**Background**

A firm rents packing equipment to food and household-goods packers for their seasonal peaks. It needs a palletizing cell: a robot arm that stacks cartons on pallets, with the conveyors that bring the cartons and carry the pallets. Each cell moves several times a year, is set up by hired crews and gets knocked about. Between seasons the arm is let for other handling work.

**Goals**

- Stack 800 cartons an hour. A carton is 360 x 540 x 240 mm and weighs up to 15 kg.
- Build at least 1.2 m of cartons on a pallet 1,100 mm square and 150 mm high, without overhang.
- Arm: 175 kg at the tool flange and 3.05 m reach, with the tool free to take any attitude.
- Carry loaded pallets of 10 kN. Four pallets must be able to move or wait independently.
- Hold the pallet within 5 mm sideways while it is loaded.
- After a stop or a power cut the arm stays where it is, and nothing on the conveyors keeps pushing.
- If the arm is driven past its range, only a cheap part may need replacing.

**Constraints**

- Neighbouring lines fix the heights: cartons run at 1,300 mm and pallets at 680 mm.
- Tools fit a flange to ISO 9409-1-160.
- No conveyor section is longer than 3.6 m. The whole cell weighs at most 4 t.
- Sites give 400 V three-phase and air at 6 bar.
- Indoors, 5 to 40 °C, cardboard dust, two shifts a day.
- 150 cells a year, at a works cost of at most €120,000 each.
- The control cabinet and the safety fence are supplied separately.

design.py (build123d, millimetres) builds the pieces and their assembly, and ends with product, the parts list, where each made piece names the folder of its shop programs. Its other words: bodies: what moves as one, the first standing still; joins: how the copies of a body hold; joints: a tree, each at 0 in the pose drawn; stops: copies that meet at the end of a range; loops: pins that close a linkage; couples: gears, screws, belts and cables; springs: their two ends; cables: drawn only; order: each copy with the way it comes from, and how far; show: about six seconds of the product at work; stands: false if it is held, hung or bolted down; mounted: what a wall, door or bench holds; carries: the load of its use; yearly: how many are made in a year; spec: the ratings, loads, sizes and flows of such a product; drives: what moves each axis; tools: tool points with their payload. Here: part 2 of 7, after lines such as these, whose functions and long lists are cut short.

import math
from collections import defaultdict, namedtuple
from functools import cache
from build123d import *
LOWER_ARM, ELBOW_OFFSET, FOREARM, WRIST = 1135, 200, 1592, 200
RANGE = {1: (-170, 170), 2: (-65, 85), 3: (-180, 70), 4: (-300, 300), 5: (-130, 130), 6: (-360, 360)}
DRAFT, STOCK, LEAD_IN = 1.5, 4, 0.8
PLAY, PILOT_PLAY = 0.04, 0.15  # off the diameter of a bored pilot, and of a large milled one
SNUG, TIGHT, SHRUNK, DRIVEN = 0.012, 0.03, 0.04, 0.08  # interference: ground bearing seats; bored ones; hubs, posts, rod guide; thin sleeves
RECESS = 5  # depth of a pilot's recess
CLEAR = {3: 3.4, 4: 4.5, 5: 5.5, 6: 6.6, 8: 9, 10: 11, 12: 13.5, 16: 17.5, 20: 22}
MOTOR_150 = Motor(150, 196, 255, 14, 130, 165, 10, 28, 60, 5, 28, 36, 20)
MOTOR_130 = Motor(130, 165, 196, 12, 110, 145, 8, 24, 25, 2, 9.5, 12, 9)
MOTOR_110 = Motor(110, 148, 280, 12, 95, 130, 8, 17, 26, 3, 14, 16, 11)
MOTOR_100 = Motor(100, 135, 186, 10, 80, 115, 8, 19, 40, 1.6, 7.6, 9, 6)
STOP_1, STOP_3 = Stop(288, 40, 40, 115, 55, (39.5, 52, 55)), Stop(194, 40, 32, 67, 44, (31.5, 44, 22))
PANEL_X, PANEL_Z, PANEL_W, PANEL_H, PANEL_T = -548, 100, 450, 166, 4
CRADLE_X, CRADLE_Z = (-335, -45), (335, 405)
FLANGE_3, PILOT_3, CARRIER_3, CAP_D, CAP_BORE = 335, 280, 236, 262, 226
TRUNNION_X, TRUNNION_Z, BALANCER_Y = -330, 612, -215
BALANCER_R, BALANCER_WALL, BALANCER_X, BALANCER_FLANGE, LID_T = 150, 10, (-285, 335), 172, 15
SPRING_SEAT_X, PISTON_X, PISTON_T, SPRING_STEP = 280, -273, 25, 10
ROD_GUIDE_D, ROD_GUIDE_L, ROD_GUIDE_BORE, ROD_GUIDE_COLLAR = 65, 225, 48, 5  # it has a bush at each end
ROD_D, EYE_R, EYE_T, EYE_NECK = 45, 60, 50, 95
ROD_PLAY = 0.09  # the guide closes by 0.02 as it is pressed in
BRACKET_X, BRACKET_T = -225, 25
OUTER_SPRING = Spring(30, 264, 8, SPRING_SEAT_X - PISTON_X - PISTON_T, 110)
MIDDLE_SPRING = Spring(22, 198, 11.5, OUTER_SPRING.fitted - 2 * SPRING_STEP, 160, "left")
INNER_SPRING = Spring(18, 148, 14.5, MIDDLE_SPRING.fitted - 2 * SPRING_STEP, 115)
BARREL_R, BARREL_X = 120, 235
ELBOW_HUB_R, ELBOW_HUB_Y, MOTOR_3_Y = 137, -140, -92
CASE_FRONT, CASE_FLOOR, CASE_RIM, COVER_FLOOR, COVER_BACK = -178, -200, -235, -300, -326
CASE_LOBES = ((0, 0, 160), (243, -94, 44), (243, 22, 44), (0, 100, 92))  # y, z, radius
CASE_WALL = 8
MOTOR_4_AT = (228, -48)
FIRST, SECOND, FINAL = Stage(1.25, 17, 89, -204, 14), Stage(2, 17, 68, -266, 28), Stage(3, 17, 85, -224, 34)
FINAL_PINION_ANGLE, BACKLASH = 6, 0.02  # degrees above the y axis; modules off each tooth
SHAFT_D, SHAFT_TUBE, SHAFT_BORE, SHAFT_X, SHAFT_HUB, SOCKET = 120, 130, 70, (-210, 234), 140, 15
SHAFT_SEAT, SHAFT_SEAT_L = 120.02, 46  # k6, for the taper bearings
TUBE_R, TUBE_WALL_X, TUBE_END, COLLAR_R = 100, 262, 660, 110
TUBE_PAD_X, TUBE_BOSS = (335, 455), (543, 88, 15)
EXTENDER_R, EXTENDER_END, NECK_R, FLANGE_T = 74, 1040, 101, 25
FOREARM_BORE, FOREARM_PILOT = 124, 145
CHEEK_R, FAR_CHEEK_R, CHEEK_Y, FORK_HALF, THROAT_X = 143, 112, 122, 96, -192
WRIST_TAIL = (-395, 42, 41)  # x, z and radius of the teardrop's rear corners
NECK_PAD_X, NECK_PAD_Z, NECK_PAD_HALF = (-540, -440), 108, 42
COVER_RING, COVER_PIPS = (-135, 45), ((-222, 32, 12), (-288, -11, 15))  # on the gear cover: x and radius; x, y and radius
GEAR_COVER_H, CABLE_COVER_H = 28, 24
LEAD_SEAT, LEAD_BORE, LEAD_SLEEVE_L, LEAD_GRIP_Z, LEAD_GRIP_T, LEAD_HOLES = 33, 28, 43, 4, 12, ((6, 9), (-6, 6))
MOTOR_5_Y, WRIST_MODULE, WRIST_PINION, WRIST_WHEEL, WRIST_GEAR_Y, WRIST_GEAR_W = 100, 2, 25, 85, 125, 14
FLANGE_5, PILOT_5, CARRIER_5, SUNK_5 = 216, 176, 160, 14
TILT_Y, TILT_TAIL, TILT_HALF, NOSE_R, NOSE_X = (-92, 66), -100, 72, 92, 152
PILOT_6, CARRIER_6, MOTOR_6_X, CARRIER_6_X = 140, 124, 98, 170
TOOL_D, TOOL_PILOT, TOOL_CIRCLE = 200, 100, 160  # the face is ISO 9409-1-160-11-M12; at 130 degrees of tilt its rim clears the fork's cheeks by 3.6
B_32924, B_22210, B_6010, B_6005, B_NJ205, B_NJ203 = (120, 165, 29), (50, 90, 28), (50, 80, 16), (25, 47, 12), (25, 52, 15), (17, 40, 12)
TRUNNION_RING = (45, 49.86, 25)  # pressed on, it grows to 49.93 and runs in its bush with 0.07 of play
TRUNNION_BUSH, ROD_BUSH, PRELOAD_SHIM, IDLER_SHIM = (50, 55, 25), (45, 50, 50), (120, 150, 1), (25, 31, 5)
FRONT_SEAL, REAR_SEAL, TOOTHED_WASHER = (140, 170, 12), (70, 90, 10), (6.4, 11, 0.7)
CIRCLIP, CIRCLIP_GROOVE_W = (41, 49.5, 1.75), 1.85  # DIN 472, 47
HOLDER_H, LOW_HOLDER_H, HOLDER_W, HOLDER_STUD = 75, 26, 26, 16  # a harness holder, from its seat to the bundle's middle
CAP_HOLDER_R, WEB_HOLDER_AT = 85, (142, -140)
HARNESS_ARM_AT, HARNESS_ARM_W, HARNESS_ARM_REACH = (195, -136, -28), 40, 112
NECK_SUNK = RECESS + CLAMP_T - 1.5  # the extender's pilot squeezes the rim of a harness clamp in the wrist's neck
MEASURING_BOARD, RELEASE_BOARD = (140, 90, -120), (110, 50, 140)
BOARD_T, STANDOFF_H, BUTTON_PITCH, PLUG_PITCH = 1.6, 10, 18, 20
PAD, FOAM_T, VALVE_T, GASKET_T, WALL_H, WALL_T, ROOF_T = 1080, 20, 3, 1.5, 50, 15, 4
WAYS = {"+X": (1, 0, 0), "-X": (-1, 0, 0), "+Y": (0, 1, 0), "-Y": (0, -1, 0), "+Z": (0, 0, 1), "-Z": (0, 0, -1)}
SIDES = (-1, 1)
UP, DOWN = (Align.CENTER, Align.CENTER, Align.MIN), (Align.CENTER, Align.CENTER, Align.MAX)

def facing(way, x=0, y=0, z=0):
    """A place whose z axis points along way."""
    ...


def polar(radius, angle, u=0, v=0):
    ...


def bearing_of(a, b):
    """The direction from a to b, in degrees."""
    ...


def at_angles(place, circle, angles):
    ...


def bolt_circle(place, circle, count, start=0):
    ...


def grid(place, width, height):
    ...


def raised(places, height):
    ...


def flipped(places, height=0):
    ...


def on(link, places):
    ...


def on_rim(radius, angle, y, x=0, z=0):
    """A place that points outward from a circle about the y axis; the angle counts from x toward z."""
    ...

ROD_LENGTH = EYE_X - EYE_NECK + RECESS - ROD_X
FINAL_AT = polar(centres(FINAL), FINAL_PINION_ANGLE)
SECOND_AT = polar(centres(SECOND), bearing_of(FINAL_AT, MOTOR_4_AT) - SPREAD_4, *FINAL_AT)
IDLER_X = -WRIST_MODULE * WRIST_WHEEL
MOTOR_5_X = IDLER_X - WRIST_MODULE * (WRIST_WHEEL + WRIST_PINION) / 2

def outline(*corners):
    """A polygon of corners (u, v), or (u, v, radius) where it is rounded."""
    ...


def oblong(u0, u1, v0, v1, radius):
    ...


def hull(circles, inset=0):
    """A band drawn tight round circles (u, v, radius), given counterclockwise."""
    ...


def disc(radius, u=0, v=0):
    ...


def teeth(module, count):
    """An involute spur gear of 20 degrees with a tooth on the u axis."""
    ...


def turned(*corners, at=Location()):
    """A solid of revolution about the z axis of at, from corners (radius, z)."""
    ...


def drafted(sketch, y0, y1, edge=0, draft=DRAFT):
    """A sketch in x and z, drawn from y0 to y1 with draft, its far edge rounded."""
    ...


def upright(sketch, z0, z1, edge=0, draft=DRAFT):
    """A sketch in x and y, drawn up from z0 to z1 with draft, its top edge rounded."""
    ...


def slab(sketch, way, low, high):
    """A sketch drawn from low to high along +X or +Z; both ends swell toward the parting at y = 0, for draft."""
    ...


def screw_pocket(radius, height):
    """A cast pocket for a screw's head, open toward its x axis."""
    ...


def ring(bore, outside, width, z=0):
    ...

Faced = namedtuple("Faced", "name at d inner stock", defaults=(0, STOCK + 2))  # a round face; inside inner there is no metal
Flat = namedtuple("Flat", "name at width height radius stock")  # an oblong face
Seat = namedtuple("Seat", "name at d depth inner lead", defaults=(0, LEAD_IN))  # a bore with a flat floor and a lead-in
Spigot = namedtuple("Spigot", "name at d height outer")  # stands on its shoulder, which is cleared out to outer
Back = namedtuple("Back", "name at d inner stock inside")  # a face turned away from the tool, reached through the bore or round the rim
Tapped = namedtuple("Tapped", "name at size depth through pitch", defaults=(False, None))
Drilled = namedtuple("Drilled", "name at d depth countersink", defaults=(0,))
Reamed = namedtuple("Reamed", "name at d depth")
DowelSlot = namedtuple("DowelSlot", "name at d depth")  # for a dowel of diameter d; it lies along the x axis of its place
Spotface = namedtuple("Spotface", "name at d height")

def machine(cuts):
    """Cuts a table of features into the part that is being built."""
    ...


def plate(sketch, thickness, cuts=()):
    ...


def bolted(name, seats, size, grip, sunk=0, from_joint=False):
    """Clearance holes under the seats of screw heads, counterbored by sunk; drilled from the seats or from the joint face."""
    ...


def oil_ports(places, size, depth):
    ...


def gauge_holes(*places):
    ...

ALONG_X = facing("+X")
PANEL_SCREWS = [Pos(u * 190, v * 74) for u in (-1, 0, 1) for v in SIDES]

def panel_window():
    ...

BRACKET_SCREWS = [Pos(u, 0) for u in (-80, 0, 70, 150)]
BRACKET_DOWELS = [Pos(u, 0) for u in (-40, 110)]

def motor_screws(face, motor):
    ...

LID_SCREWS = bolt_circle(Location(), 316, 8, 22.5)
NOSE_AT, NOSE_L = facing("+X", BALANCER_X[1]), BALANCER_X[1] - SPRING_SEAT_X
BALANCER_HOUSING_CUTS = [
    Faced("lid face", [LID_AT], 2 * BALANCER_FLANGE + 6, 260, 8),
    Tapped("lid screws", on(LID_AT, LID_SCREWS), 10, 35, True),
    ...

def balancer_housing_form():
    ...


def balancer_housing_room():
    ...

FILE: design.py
def make_balancer_housing():
    with BuildPart() as p:
        add(balancer_housing_form())
        add(balancer_housing_room(), mode=Mode.SUBTRACT)
        machine(BALANCER_HOUSING_CUTS)
    return p.part


# The springs are shut in under a press. A service screw through the lid holds the piston while the balancer is fitted or changed
BALANCER_LID_CUTS = [*bolted("screw", raised(LID_SCREWS, LID_T), 10, LID_T), Tapped("jack screw", [Pos(0, 0, LID_T)], 12, LID_T, True)]


def balancer_lid_outline():
    with BuildSketch() as sketch:
        Circle(BALANCER_FLANGE - 2)
    return sketch.sketch


def make_balancer_lid():
    return plate(balancer_lid_outline(), LID_T, BALANCER_LID_CUTS)


PISTON_SUNK = 12
BALANCER_SPRINGS = {"Outer spring": OUTER_SPRING, "Middle spring": MIDDLE_SPRING, "Inner spring": INNER_SPRING}
PISTON_H = PISTON_T + len(BALANCER_SPRINGS) * SPRING_STEP
SPRING_STEPS = [(s.outer / 2 - s.wire - 1, PISTON_T + (k + up) * SPRING_STEP) for k, s in enumerate(BALANCER_SPRINGS.values()) for up in (0, 1)]
PISTON_PROFILE = (
    (CLEAR[20] / 2, PISTON_SUNK), (16, PISTON_SUNK), (16, 0), (40, 0), (OUTER_SPRING.outer / 2, PISTON_SUNK), (OUTER_SPRING.outer / 2, PISTON_T), *SPRING_STEPS,
    (ROD_D / 2 + 1, PISTON_H), (ROD_D / 2 + 0.05, PISTON_H - 1), (ROD_D / 2 + 0.05, PISTON_T), (CLEAR[20] / 2, PISTON_T))


def make_balancer_piston():
    with BuildPart() as p:
        add(turned(*PISTON_PROFILE))
    return p.part


# The outer spring stands on the housing's floor, round the seat's lowest step
SEAT_BORE_R, SEAT_H = ROD_GUIDE_D / 2 - 0.3, PISTON_H - PISTON_T
SPRING_SEAT_PROFILE = ((SEAT_BORE_R, 1), (SEAT_BORE_R + 1, 0), *[(r, z - PISTON_T) for r, z in SPRING_STEPS], (SEAT_BORE_R, SEAT_H))


def make_spring_seat():
    with BuildPart() as p:
        add(turned(*SPRING_SEAT_PROFILE))
    return p.part


def rod_guide_profile():
    """z = 0 is the housing's nose; beyond its seat the tube is 1 thinner."""
    r, seat, bush, way = (ROD_GUIDE_D - 1) / 2, (ROD_GUIDE_D + SHRUNK) / 2, ROD_BUSH[1] / 2, ROD_GUIDE_BORE / 2
    low, high, length = -ROD_GUIDE_L, ROD_GUIDE_COLLAR, ROD_BUSH[2]
    return ((bush, low + LEAD_IN), (bush + LEAD_IN, low), (r - 1, low), (r, low + 1), (r, 1 - NOSE_L), (seat, 3 - NOSE_L), (seat, 0),
        (r + 2.5, 0), (r + 2.5, high), (bush + LEAD_IN, high), (bush, high - LEAD_IN), (bush, high - length), (way, high - length),
        (way, low + length), (bush, low + length))


def make_rod_guide():
    with BuildPart() as p:
        add(turned(*rod_guide_profile()))
    return p.part


def trunnion_ring_profile():
    inner, outer, width = TRUNNION_RING[0] / 2, TRUNNION_RING[1] / 2, TRUNNION_RING[2]
    return (inner, 0.5), (inner + 0.5, 0), (outer, 0), (outer, width - 2), (outer - 0.6, width), (inner, width)


def make_trunnion_ring():
    with BuildPart() as p:
        add(turned(*trunnion_ring_profile()))
    return p.part


BALANCER_ROD_CUTS = [Tapped("ends", [facing("-Z"), facing("+Z", z=ROD_LENGTH)], 20, 40)]


def make_balancer_rod():
    with BuildPart() as p:
        Cylinder((ROD_D - ROD_PLAY) / 2, ROD_LENGTH, align=UP)
        machine(BALANCER_ROD_CUTS)
    return p.part


EYE_SOCKET = facing("-X", -EYE_NECK, 0, EYE_T / 2)
EYE_SEAT = (EYE_T + B_22210[2]) / 2
ROD_EYE_CUTS = [
    Seat("bearing", [facing("+Z", z=EYE_T)], B_22210[1] - TIGHT, EYE_SEAT),
    Seat("shoulder", [facing("+Z", z=EYE_T - EYE_SEAT)], B_22210[1] - 8, EYE_T - EYE_SEAT + 0.5, 0, 0),
    Seat("rod socket", [EYE_SOCKET], ROD_D + 0.25, RECESS, 0, 0),
    Tapped("stud", raised([EYE_SOCKET], -RECESS), 20, 32)]


def rod_eye_outline():
    with BuildSketch() as sketch:
        Circle(EYE_R)
        Rectangle(EYE_NECK, 60, align=(Align.MAX, Align.CENTER))
        fillet(sketch.vertices().filter_by_position(Axis.X, -EYE_R, -1), 25)
    return sketch.sketch


def make_rod_eye():
    return plate(rod_eye_outline(), EYE_T, ROD_EYE_CUTS)


WASHER_T = 5


def crank_washer_outline():
    with BuildSketch() as sketch:
        Circle(30)
        Circle(CLEAR[12] / 2, mode=Mode.SUBTRACT)
    return sketch.sketch


def make_crank_washer():
    return plate(crank_washer_outline(), WASHER_T)


BRACKET_EYE = (TRUNNION_X - BRACKET_X, TRUNNION_Z - sum(CRADLE_Z) / 2)
TRUNNION_BRACKET_CUTS = [
    Seat("bush", [Pos(*BRACKET_EYE, BRACKET_T)], TRUNNION_BUSH[1], BRACKET_T + 0.5),
    DowelSlot("dowel slot", raised(BRACKET_DOWELS[1:], BRACKET_T), 16, BRACKET_T + 0.5),
    Reamed("dowel", raised(BRACKET_DOWELS[:1], BRACKET_T), 16, BRACKET_T + 0.5),
    *bolted("screw", raised(BRACKET_SCREWS, BRACKET_T), 20, BRACKET_T)]


def trunnion_bracket_outline():
    return hull([(BRACKET_SCREWS[0].position.X, 0, 35), (BRACKET_SCREWS[-1].position.X, 0, 35), (*BRACKET_EYE, 55)])


def make_trunnion_bracket():
    return plate(trunnion_bracket_outline(), BRACKET_T, TRUNNION_BRACKET_CUTS)


def coil_spring(spring):
    with BuildPart() as p:
        add(ring(spring.outer - 2 * spring.wire, spring.outer, spring.fitted))
    return p.part


def make_outer_spring():
    return coil_spring(OUTER_SPRING)


def make_middle_spring():
    return coil_spring(MIDDLE_SPRING)


def make_inner_spring():
    return coil_spring(INNER_SPRING)


# ---------------------------------------------------------------- elbow housing and gear cover
ELBOW_HUB = facing("-Y", 0, ELBOW_HUB_Y, -ELBOW_OFFSET)
CARRIER_3_AT = ELBOW_HUB * Pos(0, 0, -RECESS)
CARRIER_3_BOLTS = bolt_circle(Location(), 195, 12)
MOTOR_3_FACE = facing("+Y", 0, MOTOR_3_Y, -ELBOW_OFFSET)
MOTOR_4_FACE = facing("+X", CASE_FRONT, *MOTOR_4_AT)
BARREL_FACE = facing("+X", BARREL_X)
FRONT_BEARING_X, REAR_BEARING_X = SHAFT_X[1] - SOCKET - B_32924[2], SHAFT_X[0] + SOCKET + B_32924[2]  # the shoulders
COVER_OUTWARD = (160, 205, 250, -45, 30, 65, 125, 61, -85)
COVER_SPOTS = [polar(CASE_LOBES[k][2] - 10, a, *CASE_LOBES[k][:2]) for k, a in zip((0, 0, 0, 1, 2, 3, 3), COVER_OUTWARD)] + [(125, 125), (90, -142)]
COVER_DOWELS = [polar(CASE_LOBES[0][2] - 10, 182), (276, -40)]
ELBOW_PADS = [facing("+Z", x, s * 120, 63) for s in SIDES for x in (115, 185)]
PINION_SHAFTS = ((FINAL_AT, B_NJ205), (SECOND_AT, B_NJ203))
STOP_3_AT = polar(STOP_3.radius, 90 + sum(RANGE[3]) / 2, 0, -ELBOW_OFFSET)
ELBOW_STOP = facing("-Y", STOP_3_AT[0], ELBOW_HUB_Y, STOP_3_AT[1])
HARNESS_ARM_T = 10
HARNESS_ARM_SCREWS = [facing("+X", HARNESS_ARM_T, v, HARNESS_ARM_W / 2) for v in (26, 50)]
HARNESS_ARM_HOLDER = facing("-Y", HARNESS_ARM_REACH, 0, HARNESS_ARM_W / 2)
HARNESS_ARM_SEAT = Location(Plane(HARNESS_ARM_AT, x_dir=WAYS["-Y"], z_dir=WAYS["-X"])) * Pos(0, 0, -HARNESS_ARM_W / 2)
CROSSING_HOLDER = HARNESS_ARM_SEAT * HARNESS_ARM_HOLDER * Rot(0, 0, 95)
WEB_HOLDER = facing("+Y", WEB_HOLDER_AT[0], MOTOR_3_Y + 2, WEB_HOLDER_AT[1]) * Rot(0, 0, 90)
ELBOW_HOUSING_GAUGE = gauge_holes(on_rim(ELBOW_HUB_R, 195, MOTOR_3_Y - 8, z=-ELBOW_OFFSET), facing("-Y", BARREL_X - 10, -BARREL_R))
ELBOW_HOUSING_CUTS = [
    Flat("axis 3 face", [ELBOW_HUB * Pos(16, 20)], 374, 380, 50, 9),
    Seat("axis 3 stop post", [ELBOW_STOP], STOP_3.d, STOP_3.sunk),
    Seat("axis 3 pilot", [ELBOW_HUB], CARRIER_3, RECESS),
    Tapped("axis 3 bolts", on(CARRIER_3_AT, CARRIER_3_BOLTS), 16, 28),
    Flat("harness arm's seat", [facing("-Y", *HARNESS_ARM_AT) * Pos(10, 36)], 100, 112, 20, 9),
    Tapped("harness arm screws", on(HARNESS_ARM_SEAT, raised(HARNESS_ARM_SCREWS, -HARNESS_ARM_T)), 10, 18),
    Flat("motor 3 face", [MOTOR_3_FACE], MOTOR_150.side + 6, MOTOR_150.side + 1, 20, STOCK + 1),
    Seat("motor 3 pilot", [MOTOR_3_FACE], MOTOR_150.pilot, 44, 0, 0),
    Tapped("motor 3 screws", motor_screws(MOTOR_3_FACE, MOTOR_150), 10, 20),
    Spotface("harness holder's seat", [WEB_HOLDER], 24, 4),
    Tapped("harness holder", [WEB_HOLDER], 10, HOLDER_STUD + 3),
    Flat("gear case rim", [facing("-X", CASE_RIM, 63, 16)], 490, 400, 50, STOCK),
    Faced("rear bearing face", [facing("-X", CASE_FLOOR)], 200, 140),
    Seat("rear bearing", [facing("-X", CASE_FLOOR)], B_32924[1] - TIGHT, REAR_BEARING_X - CASE_FLOOR, 150),
    *[cut for at, (_, d, w) in PINION_SHAFTS for cut in (
        Faced("pinion bearing face", [facing("-X", CASE_FLOOR, *at)], d + 14),
        Seat("pinion bearing", [facing("-X", CASE_FLOOR, *at)], d, w),
        Seat("inner ring relief", [facing("-X", CASE_FLOOR + w, *at)], d - 8, 1, 0, 0))],
    Tapped("cover screws", [facing("-X", CASE_RIM, *s) for s in COVER_SPOTS], 8, 18),
    Reamed("cover dowels", [facing("-X", CASE_RIM, *s) for s in COVER_DOWELS], 8, 10),
    Faced("barrel face", [BARREL_FACE], 2 * BARREL_R + 10, 140, 7),
    Seat("seal", [BARREL_FACE], FRONT_SEAL[1], FRONT_SEAL[2], 150),
    Seat("front bearing", raised([BARREL_FACE], -FRONT_SEAL[2]), B_32924[1] - TIGHT, BARREL_X - FRONT_SEAL[2] - FRONT_BEARING_X, 150),
    Flat("motor 4 face", [MOTOR_4_FACE], MOTOR_110.side + 14, MOTOR_110.side + 14, 20, 7),
    Seat("motor 4 pilot", [MOTOR_4_FACE], MOTOR_110.pilot, RECESS),
    Seat("motor 4 pinion way", raised([MOTOR_4_FACE], -RECESS), 36, 22, 0, 0),
    Tapped("motor 4 screws", motor_screws(MOTOR_4_FACE, MOTOR_110), 8, 16),
    Spotface("equipment seats", ELBOW_PADS, 31, 4),
    Tapped("equipment holes", ELBOW_PADS, 12, 24)]


def elbow_web():
    return hull([(0, -ELBOW_OFFSET, ELBOW_HUB_R), (*STOP_3_AT, 38), (STOP_3_AT[0], -68, 38), (-130, -70, 40)])


def gear_room():
    """The inside of the gear case, with a boss at each screw and dowel"""
    with BuildSketch() as sketch:
        add(hull(CASE_LOBES, CASE_WALL))
        with Locations(*COVER_SPOTS):
            Circle(16, mode=Mode.SUBTRACT)
        with Locations(*COVER_DOWELS):
            Circle(10, mode=Mode.SUBTRACT)
    return sketch.sketch


@cache
def elbow_housing_form():
    with BuildPart() as p:
        add(slab(disc(BARREL_R), "+X", CASE_FLOOR, BARREL_X + 3))
        add(turned((0, CASE_FLOOR), (BARREL_R + 28, CASE_FLOOR), (BARREL_R + 28, CASE_FRONT + 16, 10), (BARREL_R - 4, -110), (0, -110), at=ALONG_X))
        add(slab(hull(CASE_LOBES), "+X", CASE_RIM - 40, CASE_FRONT + 2))
        add(drafted(elbow_web(), MOTOR_3_Y + STOCK, ELBOW_HUB_Y - STOCK))
        add(drafted(oblong(CASE_FRONT - 10, CASE_FRONT + 22, 20, 44, 7), BARREL_R - 20, 272))  # the rib over motor 4
        for s in SIDES:  # the equipment pads
            add(drafted(oblong(-170, 180, 80, 138, 14), 0, s * 48, 8))
            add(drafted(oblong(85, 215, -48, 66, 8), s * 60, s * 138, 4))
    return p.part


@cache
def elbow_housing_room():
    with BuildPart() as p:
        add(slab(disc(75), "+X", CASE_RIM, BARREL_X + 70))
        add(turned((0, -156), (BARREL_R + 12, -156, 6), (BARREL_R - 16, -115, 20), (BARREL_R - 16, 139, 20), (70, 170), (0, 170), at=ALONG_X))
        extrude(Plane.YZ.offset(CASE_FLOOR - 2) * gear_room(), -55)
        add(slab(hull(CASE_LOBES, -6), "+X", CASE_RIM - 50, 0).split(Plane.ZY.offset(STOCK - CASE_RIM)))
    return p.part


def make_elbow_housing():
    with BuildPart() as p:
        add(elbow_housing_form())
        add(elbow_housing_room(), mode=Mode.SUBTRACT)
        machine(ELBOW_HOUSING_CUTS + ELBOW_HOUSING_GAUGE)
    return p.part


# The cover is drawn open side up: x and y are the elbow's y and z, and z = 0 is its rim.
COVER_AT = facing("+X", CASE_RIM)
COVER_DEPTH, COVER_H, COVER_GRIP = CASE_RIM - COVER_FLOOR, CASE_RIM - COVER_BACK, 25
COVER_SCREWS = [facing("-Z", *s, -COVER_GRIP) for s in COVER_SPOTS]
COVER_BOSSES = ((-100, -50), (0, 130), (0, -118))  # harness holder, filler and drain
COVER_SEAL, COVER_HOLDER, *COVER_PLUGS = (facing("-Z", *at, 2 - COVER_H) for at in ((0, 0), *COVER_BOSSES))
COVER_HOLDER_AT = COVER_HOLDER * Rot(0, 0, 225)
GEAR_COVER_CUTS = [
    Flat("rim", [Pos(63, 16)], 490, 400, 50, 3),
    *[cut for at, (_, d, w) in PINION_SHAFTS for cut in (
        Faced("pinion bearing face", [Pos(*at, -COVER_DEPTH)], d + 26, 0, 4),
        Seat("pinion bearing", [Pos(*at, -COVER_DEPTH)], d, w),
        Seat("inner ring relief", [Pos(*at, -COVER_DEPTH - w)], d - 8, 1, 0, 0))],
    Reamed("dowel", [Pos(*COVER_DOWELS[1])], 8, 12),
    DowelSlot("dowel slot", [Pos(*COVER_DOWELS[0]) * Rot(0, 0, bearing_of(*COVER_DOWELS))], 8, 12),
    Faced("seal face", [COVER_SEAL], 110, 0, 3),
    Seat("seal", [COVER_SEAL], REAR_SEAL[1], REAR_SEAL[2]),
    Seat("cable tube way", raised([COVER_SEAL], -REAR_SEAL[2]), REAR_SEAL[0] + 6, 18, 0, 0),
    *oil_ports(COVER_PLUGS, 16, 27),
    Spotface("harness holder's seat", [COVER_HOLDER], 24, 4),
    Tapped("harness holder", [COVER_HOLDER], 10, HOLDER_STUD + 3),
    *bolted("screw", COVER_SCREWS, 8, COVER_GRIP, 3, True)]


@cache
def gear_cover_form():
    with BuildPart() as p:
        extrude(Plane.XY.offset(3) * hull(CASE_LOBES), -COVER_H - 3, taper=DRAFT)
        fillet(p.edges().group_by(Axis.Z)[0], 14)
        for seat, angle in zip(raised(COVER_SCREWS, 2), COVER_OUTWARD):
            add(seat * Rot(0, 0, -angle) * screw_pocket(10, COVER_H - COVER_GRIP), mode=Mode.SUBTRACT)
    return p.part


@cache
def gear_cover_room():
    floor = -COVER_H + 11
    with BuildPart() as room:
        extrude(Plane.XY.offset(3) * hull(CASE_LOBES, CASE_WALL), floor - 3, taper=DRAFT)
        fillet(room.edges().group_by(Axis.Z)[0], 8)
        for spots, radius in ((COVER_SPOTS, 16), (COVER_DOWELS, 10)):
            with Locations(*[(*s, floor) for s in spots]):
                Cone(radius + 2.5, radius, 3 - floor, align=UP, mode=Mode.SUBTRACT)
        for at, d in ((FINAL_AT, B_NJ205[1]), (SECOND_AT, B_NJ203[1]), ((0, 0), REAR_SEAL[1]), *((at, 12) for at in COVER_BOSSES)):
            with Locations((*at, floor)):
                Cone(d / 2 + 12, d / 2 + 10, 3 - COVER_DEPTH - floor, align=UP, mode=Mode.SUBTRACT)
        add(upright(disc(REAR_SEAL[0] / 2), 0, -COVER_H - 20))
    return room.part


def make_gear_cover():
    with BuildPart() as p:
        add(gear_cover_form())
        add(gear_cover_room(), mode=Mode.SUBTRACT)
        machine(GEAR_COVER_CUTS)
    return p.part


# ---------------------------------------------------------------- forearm
SHAFT_CIRCLE, COLLAR_CIRCLE, NECK_CIRCLE = 95, 188, 178
JOINT_ANGLES = [30 * k for k in range(1, 12)]  # eleven screws; the twelfth place takes the dowel
TUBE_SOCKET, TUBE_FLOOR = facing("-X", SHAFT_X[1] - SOCKET), facing("-X", SHAFT_X[1])
COLLAR_FACE, NECK_FACE = facing("+X", TUBE_END), facing("+X", EXTENDER_END)
FOREARM_TUBE_GAUGE = gauge_holes(facing("-Y", BARREL_X + 15, -TUBE_R))
FOREARM_TUBE_CUTS = [
    Faced("collar face", [COLLAR_FACE], 2 * COLLAR_R + 6, 110),
    Seat("collar pilot", [COLLAR_FACE], FOREARM_PILOT, RECESS + 1, FOREARM_BORE),
    Tapped("extender screws", at_angles(COLLAR_FACE, COLLAR_CIRCLE, JOINT_ANGLES), 12, 24),
    Reamed("extender dowel", at_angles(COLLAR_FACE, COLLAR_CIRCLE, [0]), 12, 12),
    Faced("hub end", [TUBE_SOCKET], 160),
    Spigot("seal track", [facing("-X", BARREL_X + 3)], SHAFT_HUB, BARREL_X + 3 - SHAFT_X[1] + SOCKET, 255),
    Seat("shaft socket", [TUBE_SOCKET], SHAFT_D, SOCKET, 60),
    Seat("cable way", [TUBE_FLOOR], SHAFT_BORE, 33, 60, 0),
    Back("screw seat", [facing("-X", TUBE_WALL_X)], 116, SHAFT_BORE, STOCK + 1, True),
    Drilled("shaft screws", at_angles(TUBE_FLOOR, SHAFT_CIRCLE, JOINT_ANGLES), CLEAR[12], 29),
    DowelSlot("shaft dowel slot", at_angles(TUBE_FLOOR, SHAFT_CIRCLE, [0]), 12, 13)]


@cache
def forearm_tube_form():
    with BuildPart() as p:
        add(turned((0, 250), (TUBE_R - 2, 250), (TUBE_R - 2, 370, 300), (78, 575, 60), (COLLAR_R - 6, 632), (0, 632), at=ALONG_X))
        add(slab(disc(TUBE_R), "+X", BARREL_X + 1, 262))
        add(slab(disc(SHAFT_HUB / 2 + STOCK), "+X", SHAFT_X[1] - SOCKET - 3, 250))
        add(slab(disc(COLLAR_R), "+X", TUBE_END - 34, TUBE_END + 3))
        for s in SIDES:  # the oval name pads, and a boss in front of each
            add(drafted(hull([(TUBE_PAD_X[0], 0, 56), (TUBE_PAD_X[1], 0, 42)]), s * 50, s * (TUBE_R + 1), 4, 12))
            add(drafted(disc(20, TUBE_BOSS[0], TUBE_BOSS[2]), s * 60, s * TUBE_BOSS[1], 3, 10))
    return p.part


@cache
def forearm_tube_room():
    wall = TUBE_WALL_X + STOCK
    with BuildPart() as p:
        add(turned((0, wall), (TUBE_R - 15, wall, 15), (TUBE_R - 15, 370, 200), (FOREARM_BORE / 2 - 2, 600), (0, 600), at=ALONG_X))
        add(slab(disc(FOREARM_BORE / 2), "+X", 500, TUBE_END + 70))
        add(slab(disc(30), "+X", 150, 300))
    return p.part


def make_forearm_tube():
    with BuildPart() as p:
        add(forearm_tube_form())
        add(forearm_tube_room(), mode=Mode.SUBTRACT)
        machine(FOREARM_TUBE_CUTS + FOREARM_TUBE_GAUGE)
    return p.part


EXTENDER_CUTS = [cut for face, radius, circle in ((facing("-X", TUBE_END), COLLAR_R, COLLAR_CIRCLE), (NECK_FACE, NECK_R, NECK_CIRCLE)) for cut in (
    Faced("pilot end", raised([face], RECESS), 2 * radius + 6, 110),
    Spigot("pilot", [face], FOREARM_PILOT - PILOT_PLAY, RECESS, 260),
    Back("screw seat", raised([face], -FLANGE_T), 2 * radius + 2, 2 * EXTENDER_R + 9, 6, False),
    Drilled("screw holes", at_angles(face, circle, JOINT_ANGLES), CLEAR[12], FLANGE_T + 1),
    Reamed("dowel", at_angles(face, circle, [0]), 12, 13))]

@cache
def extender_form():
    with BuildPart() as p:
        add(turned((0, TUBE_END), (EXTENDER_R + 5, TUBE_END), (EXTENDER_R, TUBE_END + 70, 200), (EXTENDER_R, EXTENDER_END - 70, 200),
            (EXTENDER_R + 5, EXTENDER_END), (0, EXTENDER_END), at=ALONG_X))
        add(slab(disc(COLLAR_R), "+X", TUBE_END - RECESS - 3, TUBE_END + FLANGE_T + 2))
        add(slab(disc(NECK_R), "+X", EXTENDER_END - FLANGE_T - 2, EXTENDER_END + RECESS + 3))
    return p.part


def extender_room():
    return slab(disc(FOREARM_BORE / 2), "+X", TUBE_END - 80, EXTENDER_END + 80)


def make_extender():
    with BuildPart() as p:
        add(extender_form())
        add(extender_room(), mode=Mode.SUBTRACT)
        machine(EXTENDER_CUTS)
    return p.part


# ---------------------------------------------------------------- wrist
def teardrop(front, inset):
    x, z, radius = WRIST_TAIL
    return (0, 0, front), (x, z, radius - inset), (x, -z, radius - inset)


TEARDROP, NEAR_DROP, FAR_DROP = teardrop(CHEEK_R, 0), teardrop(CHEEK_R - 4, 3), teardrop(FAR_CHEEK_R, 7)
NEAR_CHEEK, FAR_CHEEK = facing("+Y", y=CHEEK_Y), facing("-Y", y=-CHEEK_Y)
WRIST_FACE = facing("-X", EXTENDER_END - FOREARM)
MOTOR_5_FACE = facing("-Y", MOTOR_5_X, MOTOR_5_Y)
CASE_5_SCREWS = bolt_circle(Location(), 199, 12, 15)
JOURNAL_SCREWS = bolt_circle(Location(), 82, 6, 30)
JOURNAL_PILOT, JOURNAL_FLANGE, JOURNAL_T, JOURNAL_BORE = 58, 100, 8, 36
IDLER_AT, IDLER_SUNK = NEAR_CHEEK * Pos(IDLER_X, 0), 6
# The leads of motor 6 pass through the journal and are plugged in under the cable cover
COUPLER, COUPLER_X, COUPLER_Z, COUPLER_SCREW = (64, 20, 13), -150, 40, Pos(0, 18, 3)
COUPLERS = [FAR_CHEEK * Pos(COUPLER_X, s * COUPLER_Z) * Rot(0, 0, 90 - 90 * s) for s in SIDES]
WRIST_HOUSING_GAUGE = gauge_holes(on_rim(FAR_CHEEK_R + 4, 90, -(CHEEK_Y + FORK_HALF) / 2))


def cheek_screws(drop):
    on_rim = lambda k, angle: polar(drop[k][2] - 9, angle, *drop[k][:2])
    half = [on_rim(0, 32), on_rim(0, 97), [(a + b) / 2 for a, b in zip(on_rim(0, 97), on_rim(1, 97))], on_rim(1, 130)]
    return [Pos(u, s * v) * Rot(0, 0, s * outward) for (u, v), outward in zip(half, (32, 97, 97, 130)) for s in SIDES]


WRIST_HOUSING_CUTS = [
    Flat("far cheek", [FAR_CHEEK * Pos(-147, 0)], 620, 320, 50, 3),
    Seat("journal flange", [FAR_CHEEK], JOURNAL_FLANGE + 2, SUNK_5, 0, 0),
    Seat("journal pilot", raised([FAR_CHEEK], -SUNK_5), JOURNAL_PILOT, 13),
    Tapped("journal screws", on(FAR_CHEEK, raised(JOURNAL_SCREWS, -SUNK_5)), 6, 12, True),
    Tapped("cable cover screws", on(FAR_CHEEK, cheek_screws(FAR_DROP)), 6, 14),
    Tapped("coupler screws", raised([at * COUPLER_SCREW for at in COUPLERS], -COUPLER_SCREW.position.Z), 6, 12),
    Flat("motor 5 face", [MOTOR_5_FACE], MOTOR_130.side + 6, MOTOR_130.side + 6, 20, STOCK),
    Seat("motor 5 pilot", [MOTOR_5_FACE], MOTOR_130.pilot, RECESS),
    Tapped("motor 5 screws", motor_screws(MOTOR_5_FACE, MOTOR_130), 8, 15),
    Flat("near cheek", [NEAR_CHEEK * Pos(-147, 0)], 620, 320, 50, 3),
    Seat("reducer flange", [NEAR_CHEEK], FLANGE_5 + 1, SUNK_5, 0, 0),
    Seat("reducer pilot", raised([NEAR_CHEEK], -SUNK_5), PILOT_5, 13),
    Seat("pinion way", [NEAR_CHEEK * Pos(MOTOR_5_X, 0)], 60, 18, 0, 0),
    Seat("idler axle", [IDLER_AT], B_6005[0], IDLER_SUNK),
    Tapped("idler screw", raised([IDLER_AT], -IDLER_SUNK), 10, 20, True),
    Tapped("reducer screws", on(NEAR_CHEEK, raised(CASE_5_SCREWS, -SUNK_5)), 8, 12, True),
    Tapped("gear cover screws", on(NEAR_CHEEK, cheek_screws(NEAR_DROP)), 6, 14),
    Faced("neck face", [WRIST_FACE], 2 * NECK_R + 6, 110),
    Seat("neck pilot", [WRIST_FACE], FOREARM_PILOT, NECK_SUNK, FOREARM_BORE),
    Tapped("neck screws", at_angles(WRIST_FACE, NECK_CIRCLE, JOINT_ANGLES), 12, 28),
    Reamed("neck dowel", at_angles(WRIST_FACE, NECK_CIRCLE, [0]), 12, 12)]


@cache
def wrist_housing_form():
    rear = EXTENDER_END - FOREARM
    with BuildPart() as p:
        for s, drop in zip(SIDES, (NEAR_DROP, FAR_DROP)):
            loft([Plane.XZ * hull(TEARDROP), Plane.XZ.offset(s * (CHEEK_Y + 3)) * hull(drop)], ruled=True)
        add(turned((0, rear + 30), (NECK_R - 4, rear + 30), (NECK_R - 8, -420, 200), (88, -300), (0, -300), at=ALONG_X))
        add(slab(disc(NECK_R), "+X", rear - 3, rear + 52))
        for s in SIDES:  # the equipment pad on the neck, and the ridge that runs from it to the fork
            add(drafted(oblong(*NECK_PAD_X, 70, NECK_PAD_Z, 6), 0, s * NECK_PAD_HALF, 3))
            add(drafted(oblong(NECK_PAD_X[1] - 20, -270, 66, NECK_PAD_Z - 8, 10), 0, s * (NECK_PAD_HALF - 4), 6))
    return p.part


@cache
def wrist_housing_room():
    """The motor's pocket, open to the far cheek, and the cable way from the neck"""
    half = MOTOR_130.side / 2 + 8
    pocket = oblong(MOTOR_5_X - half, MOTOR_5_X + half, -half, half, 24)
    with BuildPart() as p:
        add(drafted(pocket, MOTOR_5_Y - 3, -CHEEK_Y - 20, draft=0))
        add(drafted(oblong(-412, MOTOR_5_X, -48, 48, 20), 70, -CHEEK_Y - 20, draft=0))
        add(slab(disc(FOREARM_BORE / 2), "+X", EXTENDER_END - FOREARM - 70, MOTOR_5_X))
    return p.part


def fork_gap():
    return drafted(outline((THROAT_X, -55, 30), (THROAT_X, 55, 30), (-265, 152), (200, 152), (200, -152), (-265, -152)), FORK_HALF, -FORK_HALF, draft=0)


def make_wrist_housing():
    with BuildPart() as p:
        add(wrist_housing_form())
        add([wrist_housing_room(), fork_gap()], mode=Mode.SUBTRACT)
        machine(WRIST_HOUSING_CUTS + WRIST_HOUSING_GAUGE)
    return p.part


WRIST_COVER_GRIP = 8
WRIST_PLUG = Pos(-25, -96, GEAR_COVER_H - 2)
WRIST_PORTS = [Pos(-378, s * 17, CABLE_COVER_H - 2) for s in SIDES]  # air and signals for the gripper
WRIST_GEAR_COVER_CUTS = [
    Flat("rim", [facing("-Z", -147)], 620, 320, 50, 2),
    *bolted("screw", raised(cheek_screws(NEAR_DROP), WRIST_COVER_GRIP), 6, WRIST_COVER_GRIP, 3),
    *oil_ports([WRIST_PLUG], 10, 12)]
WRIST_CABLE_COVER_CUTS = [
    Flat("rim", [facing("-Z", -147)], 620, 320, 50, 2),
    *bolted("screw", raised(cheek_screws(FAR_DROP), WRIST_COVER_GRIP), 6, WRIST_COVER_GRIP, 3),
    Spotface("port seats", WRIST_PORTS, 30, 4),
    Tapped("ports", WRIST_PORTS, 20, 10, True, 1.5)]


def wrist_cover_form(drop, height):
    """A teardrop dish that thins toward the neck."""
    with BuildPart() as p:
        add(upright(hull(drop), -2, height, height - 7, 8))
        extrude(Plane.XZ * outline((-326, height + 1), (-450, height - 13), (-450, height + 1)), 200, both=True, mode=Mode.SUBTRACT)
        add([seat * screw_pocket(7.5, height) for seat in raised(cheek_screws(drop), WRIST_COVER_GRIP + 2)], mode=Mode.SUBTRACT)
    return p.part


def wrist_cover_room(drop, height):
    with BuildPart() as p:
        add(upright(hull(drop, 9), -2, height - 5, height - 14, 6))
        extrude(Plane.XZ * outline((-335, height - 5), (-450, height - 18), (-450, height), (-335, height)), 200, both=True, mode=Mode.SUBTRACT)
        with Locations(*raised(cheek_screws(drop), -2)):
            Cone(12, 13.5, height, align=UP, mode=Mode.SUBTRACT)
    return p.part


def wrist_gear_cover_form():
    with BuildPart() as p:
        add(wrist_cover_form(NEAR_DROP, GEAR_COVER_H))
        with Locations((0, 0, GEAR_COVER_H - 1)):
            Cone(64, 60, 3, align=UP)
        x, r = COVER_RING
        add(turned((r - 10, -1), (r, -1), (r - 3, 1.5), (r - 7, 1.5), at=Pos(x, 0, GEAR_COVER_H)))
        for x, y, r in COVER_PIPS:
            with Locations((x, y, GEAR_COVER_H - 1)):
                Cone(r, r - 3, 2.5, align=UP)
    return p.part


def wrist_gear_cover_room():
    with BuildPart() as p:
        add(wrist_cover_room(NEAR_DROP, GEAR_COVER_H))
        with Locations(WRIST_PLUG):
            Cone(9, 10, 10, align=DOWN, mode=Mode.SUBTRACT)
    return p.part


def make_wrist_gear_cover():
    with BuildPart() as p:
        add(wrist_gear_cover_form())
        add(wrist_gear_cover_room(), mode=Mode.SUBTRACT)
        machine(WRIST_GEAR_COVER_CUTS)
    return p.part


def wrist_cable_cover_form():
    with BuildPart() as p:
        add(wrist_cover_form(FAR_DROP, CABLE_COVER_H))
        add(upright(hull([(port.position.X, port.position.Y, 21) for port in WRIST_PORTS]), 8, CABLE_COVER_H, 2, 8))
    return p.part


def make_wrist_cable_cover():
    with BuildPart() as p:
        add(wrist_cable_cover_form())
        add(wrist_cover_room(FAR_DROP, CABLE_COVER_H), mode=Mode.SUBTRACT)
        machine(WRIST_CABLE_COVER_CUTS)
    return p.part


TILT_HUB, TILT_EYE = facing("+Y", y=TILT_Y[1]), facing("-Y", y=TILT_Y[0])
NOSE_FACE, TAIL_FACE = facing("+X", NOSE_X), facing("-X", TILT_TAIL, -6)
CARRIER_5_BOLTS = at_angles(Location(), 140, [s * 90 + a for s in SIDES for a in (-24, -8, 8, 24)])
CASE_6_SCREWS = bolt_circle(Location(), 165, 12, 15)
TAIL_SCREWS, TAIL_T = grid(Location(), 90, 76), 4
LEAD_SLEEVE_AT = TILT_EYE * Pos(0, 0, -B_6010[2] - 1)
TILT_HOUSING_GAUGE = gauge_holes(on_rim(PILOT_5 / 2 - 1, 90, -50), facing("-Y", NOSE_X - 12, -NOSE_R))
TILT_HOUSING_CUTS = [
    Faced("nose", [NOSE_FACE], 2 * NOSE_R + 6, 100),
    Seat("reducer 6 pilot", [NOSE_FACE], PILOT_6, NOSE_X - MOTOR_6_X + 2, PILOT_6 - 2 * STOCK),
    Tapped("reducer 6 screws", on(NOSE_FACE, CASE_6_SCREWS), 8, 18),
    Flat("tail", [TAIL_FACE], 170, 170, 20, 6),
    Tapped("tail cover screws", on(TAIL_FACE, TAIL_SCREWS), 5, 8, True),
    Faced("axis 5 face", [TILT_HUB], PILOT_5 + 4, 0, 22),
    Seat("axis 5 pilot", [TILT_HUB], CARRIER_5, RECESS),
    Tapped("axis 5 bolts", on(TILT_HUB, raised(CARRIER_5_BOLTS, -RECESS)), 10, 18),
    Faced("bearing face", [TILT_EYE], 124),
    Seat("bearing", [TILT_EYE], B_6010[1] - TIGHT, B_6010[2]),
    Seat("inner ring relief", raised([TILT_EYE], -B_6010[2]), B_6010[1] - 8, 1, 0, 0),
    Seat("lead sleeve", [LEAD_SLEEVE_AT], LEAD_SEAT, 12)]


@cache
def tilt_housing_form():
    body = oblong(TILT_TAIL - 5, 115, -TILT_HALF, TILT_HALF, 30)
    with BuildPart() as p:
        add(drafted(body, 0, TILT_Y[1] - 2))
        add(drafted(body, 0, -76))
        add(drafted(disc(PILOT_5 / 2), 0, TILT_Y[1] + STOCK))
        add(drafted(disc(PILOT_5 / 2), 0, -82, 12))
        add(drafted(disc(58), -70, TILT_Y[0] - STOCK))
        add(turned((0, 70), (64, 70), (NOSE_R, 98, 12), (NOSE_R, 130), (0, 130), at=ALONG_X))
        add(slab(disc(NOSE_R), "+X", 120, NOSE_X + 3))
    return p.part


@cache
def tilt_housing_room():
    half = MOTOR_100.side / 2 + 5
    with BuildPart() as p:
        extrude(Plane.YZ.offset(TILT_TAIL + 8) * oblong(-half - 9, half, -half, half, 15), 42 - TILT_TAIL)
        add(slab(disc(34), "+X", TILT_TAIL - 60, 0))
        extrude(Plane.YZ * oblong(-half - 9, half, -half, half, 20), MOTOR_6_X + STOCK)  # the motor goes in with its leads beside it
        add(slab(disc(PILOT_6 / 2 - STOCK), "+X", MOTOR_6_X + 3, NOSE_X + 60))
    return p.part


def make_tilt_housing():
    with BuildPart() as p:
        add(tilt_housing_form())
        add(tilt_housing_room(), mode=Mode.SUBTRACT)
        machine(TILT_HOUSING_CUTS + TILT_HOUSING_GAUGE)
    return p.part


def tail_cover_outline():
    with BuildSketch() as sketch:
        RectangleRounded(120, 104, 14)
        with Locations(*TAIL_SCREWS):
            Circle(CLEAR[5] / 2, mode=Mode.SUBTRACT)
    return sketch.sketch


def make_tail_cover():
    return plate(tail_cover_outline(), TAIL_T)


# The flange's face is z = 0, and z points into the wrist.
TOOL_T, TOOL_RIM, TOOL_SPIGOT = WRIST - CARRIER_6_X, 18, 40
TOOL_SCREWS = bolt_circle(facing("-Z", z=19), 76, 8)
TOOL_HOLES, TOOL_DOWEL = at_angles(facing("-Z"), TOOL_CIRCLE, JOINT_ANGLES), at_angles(facing("-Z"), TOOL_CIRCLE, [0])
TOOL_FLANGE_PROFILE = (
    (10, 8), (TOOL_PILOT / 2, 8), (TOOL_PILOT / 2, 1), (TOOL_PILOT / 2 + 1, 0), (TOOL_D / 2 - 1, 0),
        (TOOL_D / 2, 1), (TOOL_D / 2, TOOL_RIM - 3), (TOOL_D / 2 - 3, TOOL_RIM),
    (66, TOOL_RIM), (66, TOOL_T), ((TOOL_SPIGOT - PLAY) / 2, TOOL_T), ((TOOL_SPIGOT - PLAY) / 2, TOOL_T + 3),
        (TOOL_SPIGOT / 2 - 1, TOOL_T + 4), (10, TOOL_T + 4))
TOOL_FLANGE_GAUGE = gauge_holes(facing("-X", -TOOL_D / 2, 0, 8))
TOOL_FLANGE_CUTS = [
    Tapped("tool screws", TOOL_HOLES, 12, TOOL_RIM, True),
    Reamed("tool dowel", TOOL_DOWEL, 12, 12),
    *bolted("carrier screw", TOOL_SCREWS, 10, TOOL_T - 19, 12)]


def make_tool_flange():
    with BuildPart() as p:
        add(turned(*TOOL_FLANGE_PROFILE))
        machine(TOOL_FLANGE_CUTS + TOOL_FLANGE_GAUGE)
    return p.part


# ---------------------------------------------------------------- gears and shafts
def meshed(turn, count, toward, mate):
    """How far a gear of mate teeth is turned to mesh with one of count teeth that is turned by turn; toward: from that one to the mate."""
    return (toward + 180 + 180 / mate - (turn - toward) * count / mate) % (360 / mate)


FINAL_TURN = meshed(0, FINAL.wheel, FINAL_PINION_ANGLE, FINAL.pinion)
SECOND_TURN = meshed(FINAL_TURN, SECOND.wheel, bearing_of(FINAL_AT, SECOND_AT), SECOND.pinion)
ROTOR_4_TURN = meshed(SECOND_TURN, FIRST.wheel, bearing_of(SECOND_AT, MOTOR_4_AT), FIRST.pinion)
IDLER_TURN = meshed(0, WRIST_WHEEL, 180, WRIST_WHEEL)
ROTOR_5_TURN = meshed(IDLER_TURN, WRIST_WHEEL, 180, WRIST_PINION)

Key = namedtuple("Key", "shaft width height length sunk tight")  # DIN 6885 A, and the interference of its hub
# The second wheel is shrunk on, H6/u6: by friction alone it holds 850 N m at the least, against 625 at the drive's peak
KEY_38, KEY_22 = Key(38, 10, 8, 25, 5, 0.06), Key(22, 6, 6, 14, 3.5, SHRUNK)
Wheel = namedtuple("Wheel", "module count width bore key")
FIRST_WHEEL = Wheel(FIRST.module, FIRST.wheel, FIRST.width, KEY_22.shaft, KEY_22)
SECOND_WHEEL = Wheel(SECOND.module, SECOND.wheel, SECOND.width, KEY_38.shaft, KEY_38)
WRIST_INPUT_WHEEL = Wheel(WRIST_MODULE, WRIST_WHEEL, WRIST_GEAR_W, KEY_22.shaft, KEY_22)


def tip_radius(module, count):
    return module * (count / 2 + 1)


def keyway_top(key):
    return key.shaft / 2 + key.height - key.sunk + 0.3


def keyway_width(key):
    return key.width + 0.06


def spur_wheel(wheel):
    with BuildPart() as p:
        with BuildSketch():
            add(teeth(wheel.module, wheel.count))
            Circle(wheel.bore / 2, mode=Mode.SUBTRACT)
            Rectangle(keyway_top(wheel.key), keyway_width(wheel.key), align=(Align.MIN, Align.CENTER), mode=Mode.SUBTRACT)
        extrude(amount=wheel.width, dir=(0, 0, 1), clean=False)
    return p.part


def make_first_wheel():
    return spur_wheel(FIRST_WHEEL)


def make_second_wheel():
    return spur_wheel(SECOND_WHEEL)


def make_wrist_wheel():
    return spur_wheel(WRIST_INPUT_WHEEL)


def hubbed_wheel(module, count, width, profile, hub):
    """A wheel whose turned profile stands beyond its teeth within the radius hub."""
    with BuildPart() as p:
        extrude(teeth(module, count), width, dir=(0, 0, 1))
        Hole(hub + 5)
        add(turned(*[(min(r, hub + 10), z) for r, z in profile]))
    return p.part


IDLER_BORE, IDLER_HUB_R, IDLER_TIP = B_6005[1] - TIGHT, 34, tip_radius(WRIST_MODULE, WRIST_WHEEL)
IDLER_HUB_H, IDLER_LIP_R, IDLER_CLIP_Z = 2, 21, WRIST_GEAR_W - B_6005[2]  # the bearing lies between a lip and a circlip
WRIST_IDLER_PROFILE = (
    (IDLER_BORE / 2, 0.5 - IDLER_HUB_H), (IDLER_BORE / 2 + 0.5, -IDLER_HUB_H), (IDLER_HUB_R, -IDLER_HUB_H), (IDLER_HUB_R, 0),
    (IDLER_TIP, 0), (IDLER_TIP, WRIST_GEAR_W), (IDLER_HUB_R, WRIST_GEAR_W), (IDLER_HUB_R, WRIST_GEAR_W + IDLER_HUB_H),
    (IDLER_LIP_R, WRIST_GEAR_W + IDLER_HUB_H), (IDLER_LIP_R, WRIST_GEAR_W), (IDLER_BORE / 2, WRIST_GEAR_W))


def make_wrist_idler():
    with BuildPart() as p:
        add(hubbed_wheel(WRIST_MODULE, WRIST_WHEEL, WRIST_GEAR_W, WRIST_IDLER_PROFILE, IDLER_HUB_R))
        add(ring(0, CIRCLIP[1], -CIRCLIP_GROOVE_W, IDLER_CLIP_Z), mode=Mode.SUBTRACT)
    return p.part


# Pinion shafts stand on the gear case's floor, z = 0. steps: diameter and rear end of each length between the journals.
PinionShaft = namedtuple("PinionShaft", "stage bearing steps key key_z")
END_PLAY = 0.3
CASE_DEPTH, SECOND_Z = COVER_FLOOR - CASE_FLOOR + END_PLAY, SECOND.x - CASE_FLOOR
FINAL_PINION = PinionShaft(FINAL, B_NJ205, ((32, -23), (2 * tip_radius(FINAL.module, FINAL.pinion), -59),
    (42, SECOND_Z), (KEY_38.shaft + KEY_38.tight, SECOND_Z - SECOND.width), (32, CASE_DEPTH)), KEY_38, SECOND_Z - SECOND.width / 2)
SECOND_PINION = PinionShaft(SECOND, B_NJ203, ((KEY_22.shaft + KEY_22.tight, FIRST.x - FIRST.width - CASE_FLOOR), (27, SECOND_Z + 1),
    (2 * tip_radius(SECOND.module, SECOND.pinion), SECOND_Z - SECOND.width - 1), (22, CASE_DEPTH)), KEY_22, -10)


def pinion_profile(shaft):
    r, width = (shaft.bearing[0] + SNUG) / 2, shaft.bearing[2]
    points, z = [(0, width), (r - LEAD_IN, width), (r, width - LEAD_IN), (r, 0)], 0
    for d, end in shaft.steps:
        points, z = points + [(d / 2, z), (d / 2, end)], end
    return (*points, (r, z), (r, z - width + LEAD_IN), (r - LEAD_IN, z - width), (0, z - width))


def pinion_span(shaft):
    """Where the teeth begin and end: they stand 1 beyond the wheel on each side."""
    front = shaft.stage.x - CASE_FLOOR + 1
    return front - shaft.stage.width - 2, front


def keyseat(shaft):
    return facing("+X", shaft.key.shaft / 2 - shaft.key.sunk, 0, shaft.key_z)


def parallel_key(key):
    with BuildPart() as p:
        with BuildSketch():
            SlotOverall(key.length, key.width, rotation=90)
        extrude(amount=key.height)
    return p.part


def tight_key(key):
    return parallel_key(key._replace(width=key.width + TIGHT))


def pinion_shaft(shaft):
    z0, z1 = pinion_span(shaft)
    root = shaft.stage.module * (shaft.stage.pinion / 2 - 1.4)
    with BuildPart() as p:
        add(turned(*[(min(r, root), z) for r, z in pinion_profile(shaft)]))
        extrude(Plane.XY.offset(z0) * teeth(shaft.stage.module, shaft.stage.pinion), z1 - z0, dir=(0, 0, 1))
        add(keyseat(shaft) * parallel_key(shaft.key), mode=Mode.SUBTRACT)
    return p.part


def make_final_pinion():
    return pinion_shaft(FINAL_PINION)


def make_second_pinion():
    return pinion_shaft(SECOND_PINION)


FINAL_WHEEL_X = FINAL.x - FINAL.width
FINAL_WEB = SHAFT_X[0] - FINAL_WHEEL_X
FINAL_HUB = FINAL_WEB + SOCKET - PRELOAD_SHIM[2]  # the shim is picked to preload the taper bearings
FINAL_WHEEL_PROFILE = (
    (SHAFT_BORE / 2, 1), (SHAFT_BORE / 2 + 1, 0), (tip_radius(FINAL.module, FINAL.wheel), 0),
        (tip_radius(FINAL.module, FINAL.wheel), FINAL.width), (SHAFT_HUB / 2, FINAL.width),
    (SHAFT_HUB / 2, FINAL_HUB), (SHAFT_D / 2 + 1, FINAL_HUB), (SHAFT_D / 2, FINAL_HUB - 1), (SHAFT_D / 2, FINAL_WEB), (SHAFT_BORE / 2, FINAL_WEB))
FINAL_WHEEL_CUTS = [
    *bolted("shaft screw", at_angles(Pos(0, 0, FINAL_WEB), SHAFT_CIRCLE, JOINT_ANGLES), 12, FINAL_WEB),
    DowelSlot("shaft dowel slot", at_angles(Pos(0, 0, FINAL_WEB), SHAFT_CIRCLE, [0]), 12, 13)]


def make_final_wheel():
    with BuildPart() as p:
        add(hubbed_wheel(FINAL.module, FINAL.wheel, FINAL.width, FINAL_WHEEL_PROFILE, SHAFT_HUB / 2))
        machine(FINAL_WHEEL_CUTS)
    return p.part


SHAFT_L = SHAFT_X[1] - SHAFT_X[0]
SHAFT_ENDS = [facing("-Z"), facing("+Z", z=SHAFT_L)]
SHAFT_PILOTS = Spigot("pilots", raised(SHAFT_ENDS, -SOCKET), SHAFT_D - PLAY, SOCKET, SHAFT_TUBE)
HOLLOW_SHAFT_CUTS = [cut for end in SHAFT_ENDS for cut in (
    Spigot("bearing seat", raised([end], -SHAFT_SEAT_L), SHAFT_SEAT, SHAFT_SEAT_L, 156),
    Tapped("screws", at_angles(end, SHAFT_CIRCLE, JOINT_ANGLES), 12, 26),
    Reamed("dowel", at_angles(end, SHAFT_CIRCLE, [0]), 12, 12))]


def make_hollow_shaft():
    with BuildPart() as p:
        add(ring(SHAFT_BORE, SHAFT_TUBE, SHAFT_L))
        machine([*HOLLOW_SHAFT_CUTS, SHAFT_PILOTS])
    return p.part


CABLE_TUBE_L, CABLE_TUBE_SUNK, CABLE_TUBE_R = 92, 20, (SHAFT_BORE + DRIVEN) / 2
CABLE_TUBE_PROFILE = ((30, 1), (31, 0), (CABLE_TUBE_R - 1, 0), (CABLE_TUBE_R, 3), (CABLE_TUBE_R, CABLE_TUBE_L - 2),
    (CABLE_TUBE_R - 0.6, CABLE_TUBE_L), (31, CABLE_TUBE_L), (30, CABLE_TUBE_L - 1))


def make_cable_tube():
    with BuildPart() as p:
        add(turned(*CABLE_TUBE_PROFILE))
    return p.part


IDLER_HEAD = IDLER_SHIM[2] + B_6005[2]
IDLER_SCREW_SEAT = 9
IDLER_AXLE_PROFILE = (
    (CLEAR[10] / 2, 0.5 - IDLER_SUNK), (B_6005[0] / 2 - LEAD_IN, 0.5 - IDLER_SUNK),
        (B_6005[0] / 2 - 0.01, 0.5 - IDLER_SUNK + LEAD_IN), (B_6005[0] / 2 - 0.01, IDLER_HEAD),
    (16, IDLER_HEAD), (16, IDLER_HEAD + 3), (9, IDLER_HEAD + 3), (9, IDLER_SCREW_SEAT), (CLEAR[10] / 2, IDLER_SCREW_SEAT))


def make_idler_axle():
    with BuildPart() as p:
        add(turned(*IDLER_AXLE_PROFILE))
    return p.part


JOURNAL_STEP = SUNK_5 - CHEEK_Y - TILT_Y[0] + END_PLAY  # the bearing floats on the journal; reducer 5 locates the axis
JOURNAL_END, JOURNAL_D = JOURNAL_STEP - B_6010[2], B_6010[0] - PLAY / 2
JOURNAL_PROFILE = (
    (JOURNAL_BORE / 2, JOURNAL_END + 3), (JOURNAL_BORE / 2 + 3, JOURNAL_END), (JOURNAL_D / 2 - LEAD_IN, JOURNAL_END),
        (JOURNAL_D / 2, JOURNAL_END + LEAD_IN), (JOURNAL_D / 2, JOURNAL_STEP),
    ((JOURNAL_PILOT - PLAY) / 2, JOURNAL_STEP), ((JOURNAL_PILOT - PLAY) / 2, 0), (JOURNAL_FLANGE / 2, 0),
        (JOURNAL_FLANGE / 2, JOURNAL_T), (JOURNAL_BORE / 2 + 7, JOURNAL_T), (JOURNAL_BORE / 2, 1))
JOURNAL_CUTS = bolted("screw", raised(JOURNAL_SCREWS, JOURNAL_T), 6, JOURNAL_T)


def make_journal():
    with BuildPart() as p:
        add(turned(*JOURNAL_PROFILE))
        machine(JOURNAL_CUTS)
    return p.part


LEAD_SLEEVE_R, LEAD_SEAT_R = JOURNAL_BORE / 2 - 0.5, (LEAD_SEAT + DRIVEN) / 2
LEAD_SLEEVE_PROFILE = (
    (LEAD_BORE / 2, -9), (LEAD_BORE / 2 + 1, -10), (LEAD_SEAT_R - 0.5, -10), (LEAD_SEAT_R, -9), (LEAD_SEAT_R, 0), (LEAD_SLEEVE_R, 0),
    (LEAD_SLEEVE_R, LEAD_SLEEVE_L - 8), (LEAD_SLEEVE_R + 6, LEAD_SLEEVE_L - 2), (LEAD_SLEEVE_R + 6, LEAD_SLEEVE_L),
    (LEAD_BORE / 2 + 7, LEAD_SLEEVE_L), (LEAD_BORE / 2 + 2, LEAD_SLEEVE_L - 6), (LEAD_BORE / 2, LEAD_SLEEVE_L - 12))


def make_lead_sleeve():
    with BuildPart() as p:
        add(turned(*LEAD_SLEEVE_PROFILE))
    return p.part


# ---------------------------------------------------------------- connector plate and boards
POWER_AT, SIGNAL_AT, AIR_AT = Pos(-10, 0, PANEL_T), Pos(50, 32, PANEL_T), Pos(50, -32, PANEL_T)
POWER_SCREWS, POWER_CUTOUT = grid(Location(), 32, 103), (35, 82)  # a size 16B bulkhead housing
BUTTONS, BRAKE_PLUG, SUPPLY_LAMP = [(BUTTON_PITCH * (k - 2.5), 8) for k in range(6)], (0, -17), (34, -19)
EARTH_AT, LUG_T, LUG_END = (95, -48), 1, facing("+X", 26.5, 0, 3.6)
*BUTTON_SEATS, LAMP_SEAT = (Pos(RELEASE_BOARD[2] + u, v, PANEL_T) for u, v in (*BUTTONS, SUPPLY_LAMP))
RESOLVER_PLUGS, HOST_PLUG = [(PLUG_PITCH * (k - 2.5), -29) for k in range(6)], (42, 36)
CELL_HOLDER, CELL_HOLDER_PITCH = (-44, 23), 17


def board_holes(board):
    return grid(Location(), board[0] - 10, board[1] - 10)


STANDOFFS = [facing("-Z", board[2]) * hole for board in (MEASURING_BOARD, RELEASE_BOARD) for hole in board_holes(board)]
CONNECTOR_PLATE_CUTS = [
    Tapped("standoffs", flipped(STANDOFFS, -PANEL_T), 3, PANEL_T, True),
    Tapped("release buttons", BUTTON_SEATS, 12, PANEL_T, True, 1),
    Tapped("lamp lens", [LAMP_SEAT], 5, PANEL_T, True),
    Tapped("power connector screws", on(POWER_AT, POWER_SCREWS), 4, PANEL_T, True)]


def connector_plate_outline():
    with BuildSketch() as sketch:
        RectangleRounded(PANEL_W, PANEL_H, 18)
        with Locations(*PANEL_SCREWS, EARTH_AT):
            Circle(CLEAR[6] / 2, mode=Mode.SUBTRACT)
        with Locations(*raised([SIGNAL_AT, AIR_AT], -PANEL_T)):
            Circle(10.25, mode=Mode.SUBTRACT)
        with Locations((POWER_AT.position.X, 0)):
            RectangleRounded(*POWER_CUTOUT, 2, mode=Mode.SUBTRACT)
    return sketch.sketch


def make_connector_plate():
    return plate(connector_plate_outline(), PANEL_T, CONNECTOR_PLATE_CUTS)


def panel_gasket_outline():
    with BuildSketch() as sketch:
        RectangleRounded(PANEL_W, PANEL_H, 18)
        add(panel_window(), mode=Mode.SUBTRACT)
        with Locations(*PANEL_SCREWS):
            Circle(CLEAR[6] / 2, mode=Mode.SUBTRACT)
    return sketch.sketch


def make_panel_gasket():
    return plate(panel_gasket_outline(), GASKET_T)


def bare_board(board, holes=()):
    with BuildPart() as p:
        Box(*board[:2], BOARD_T, align=UP)
        with Locations(*board_holes(board), *holes):
            Hole(1.6)
    return p.part
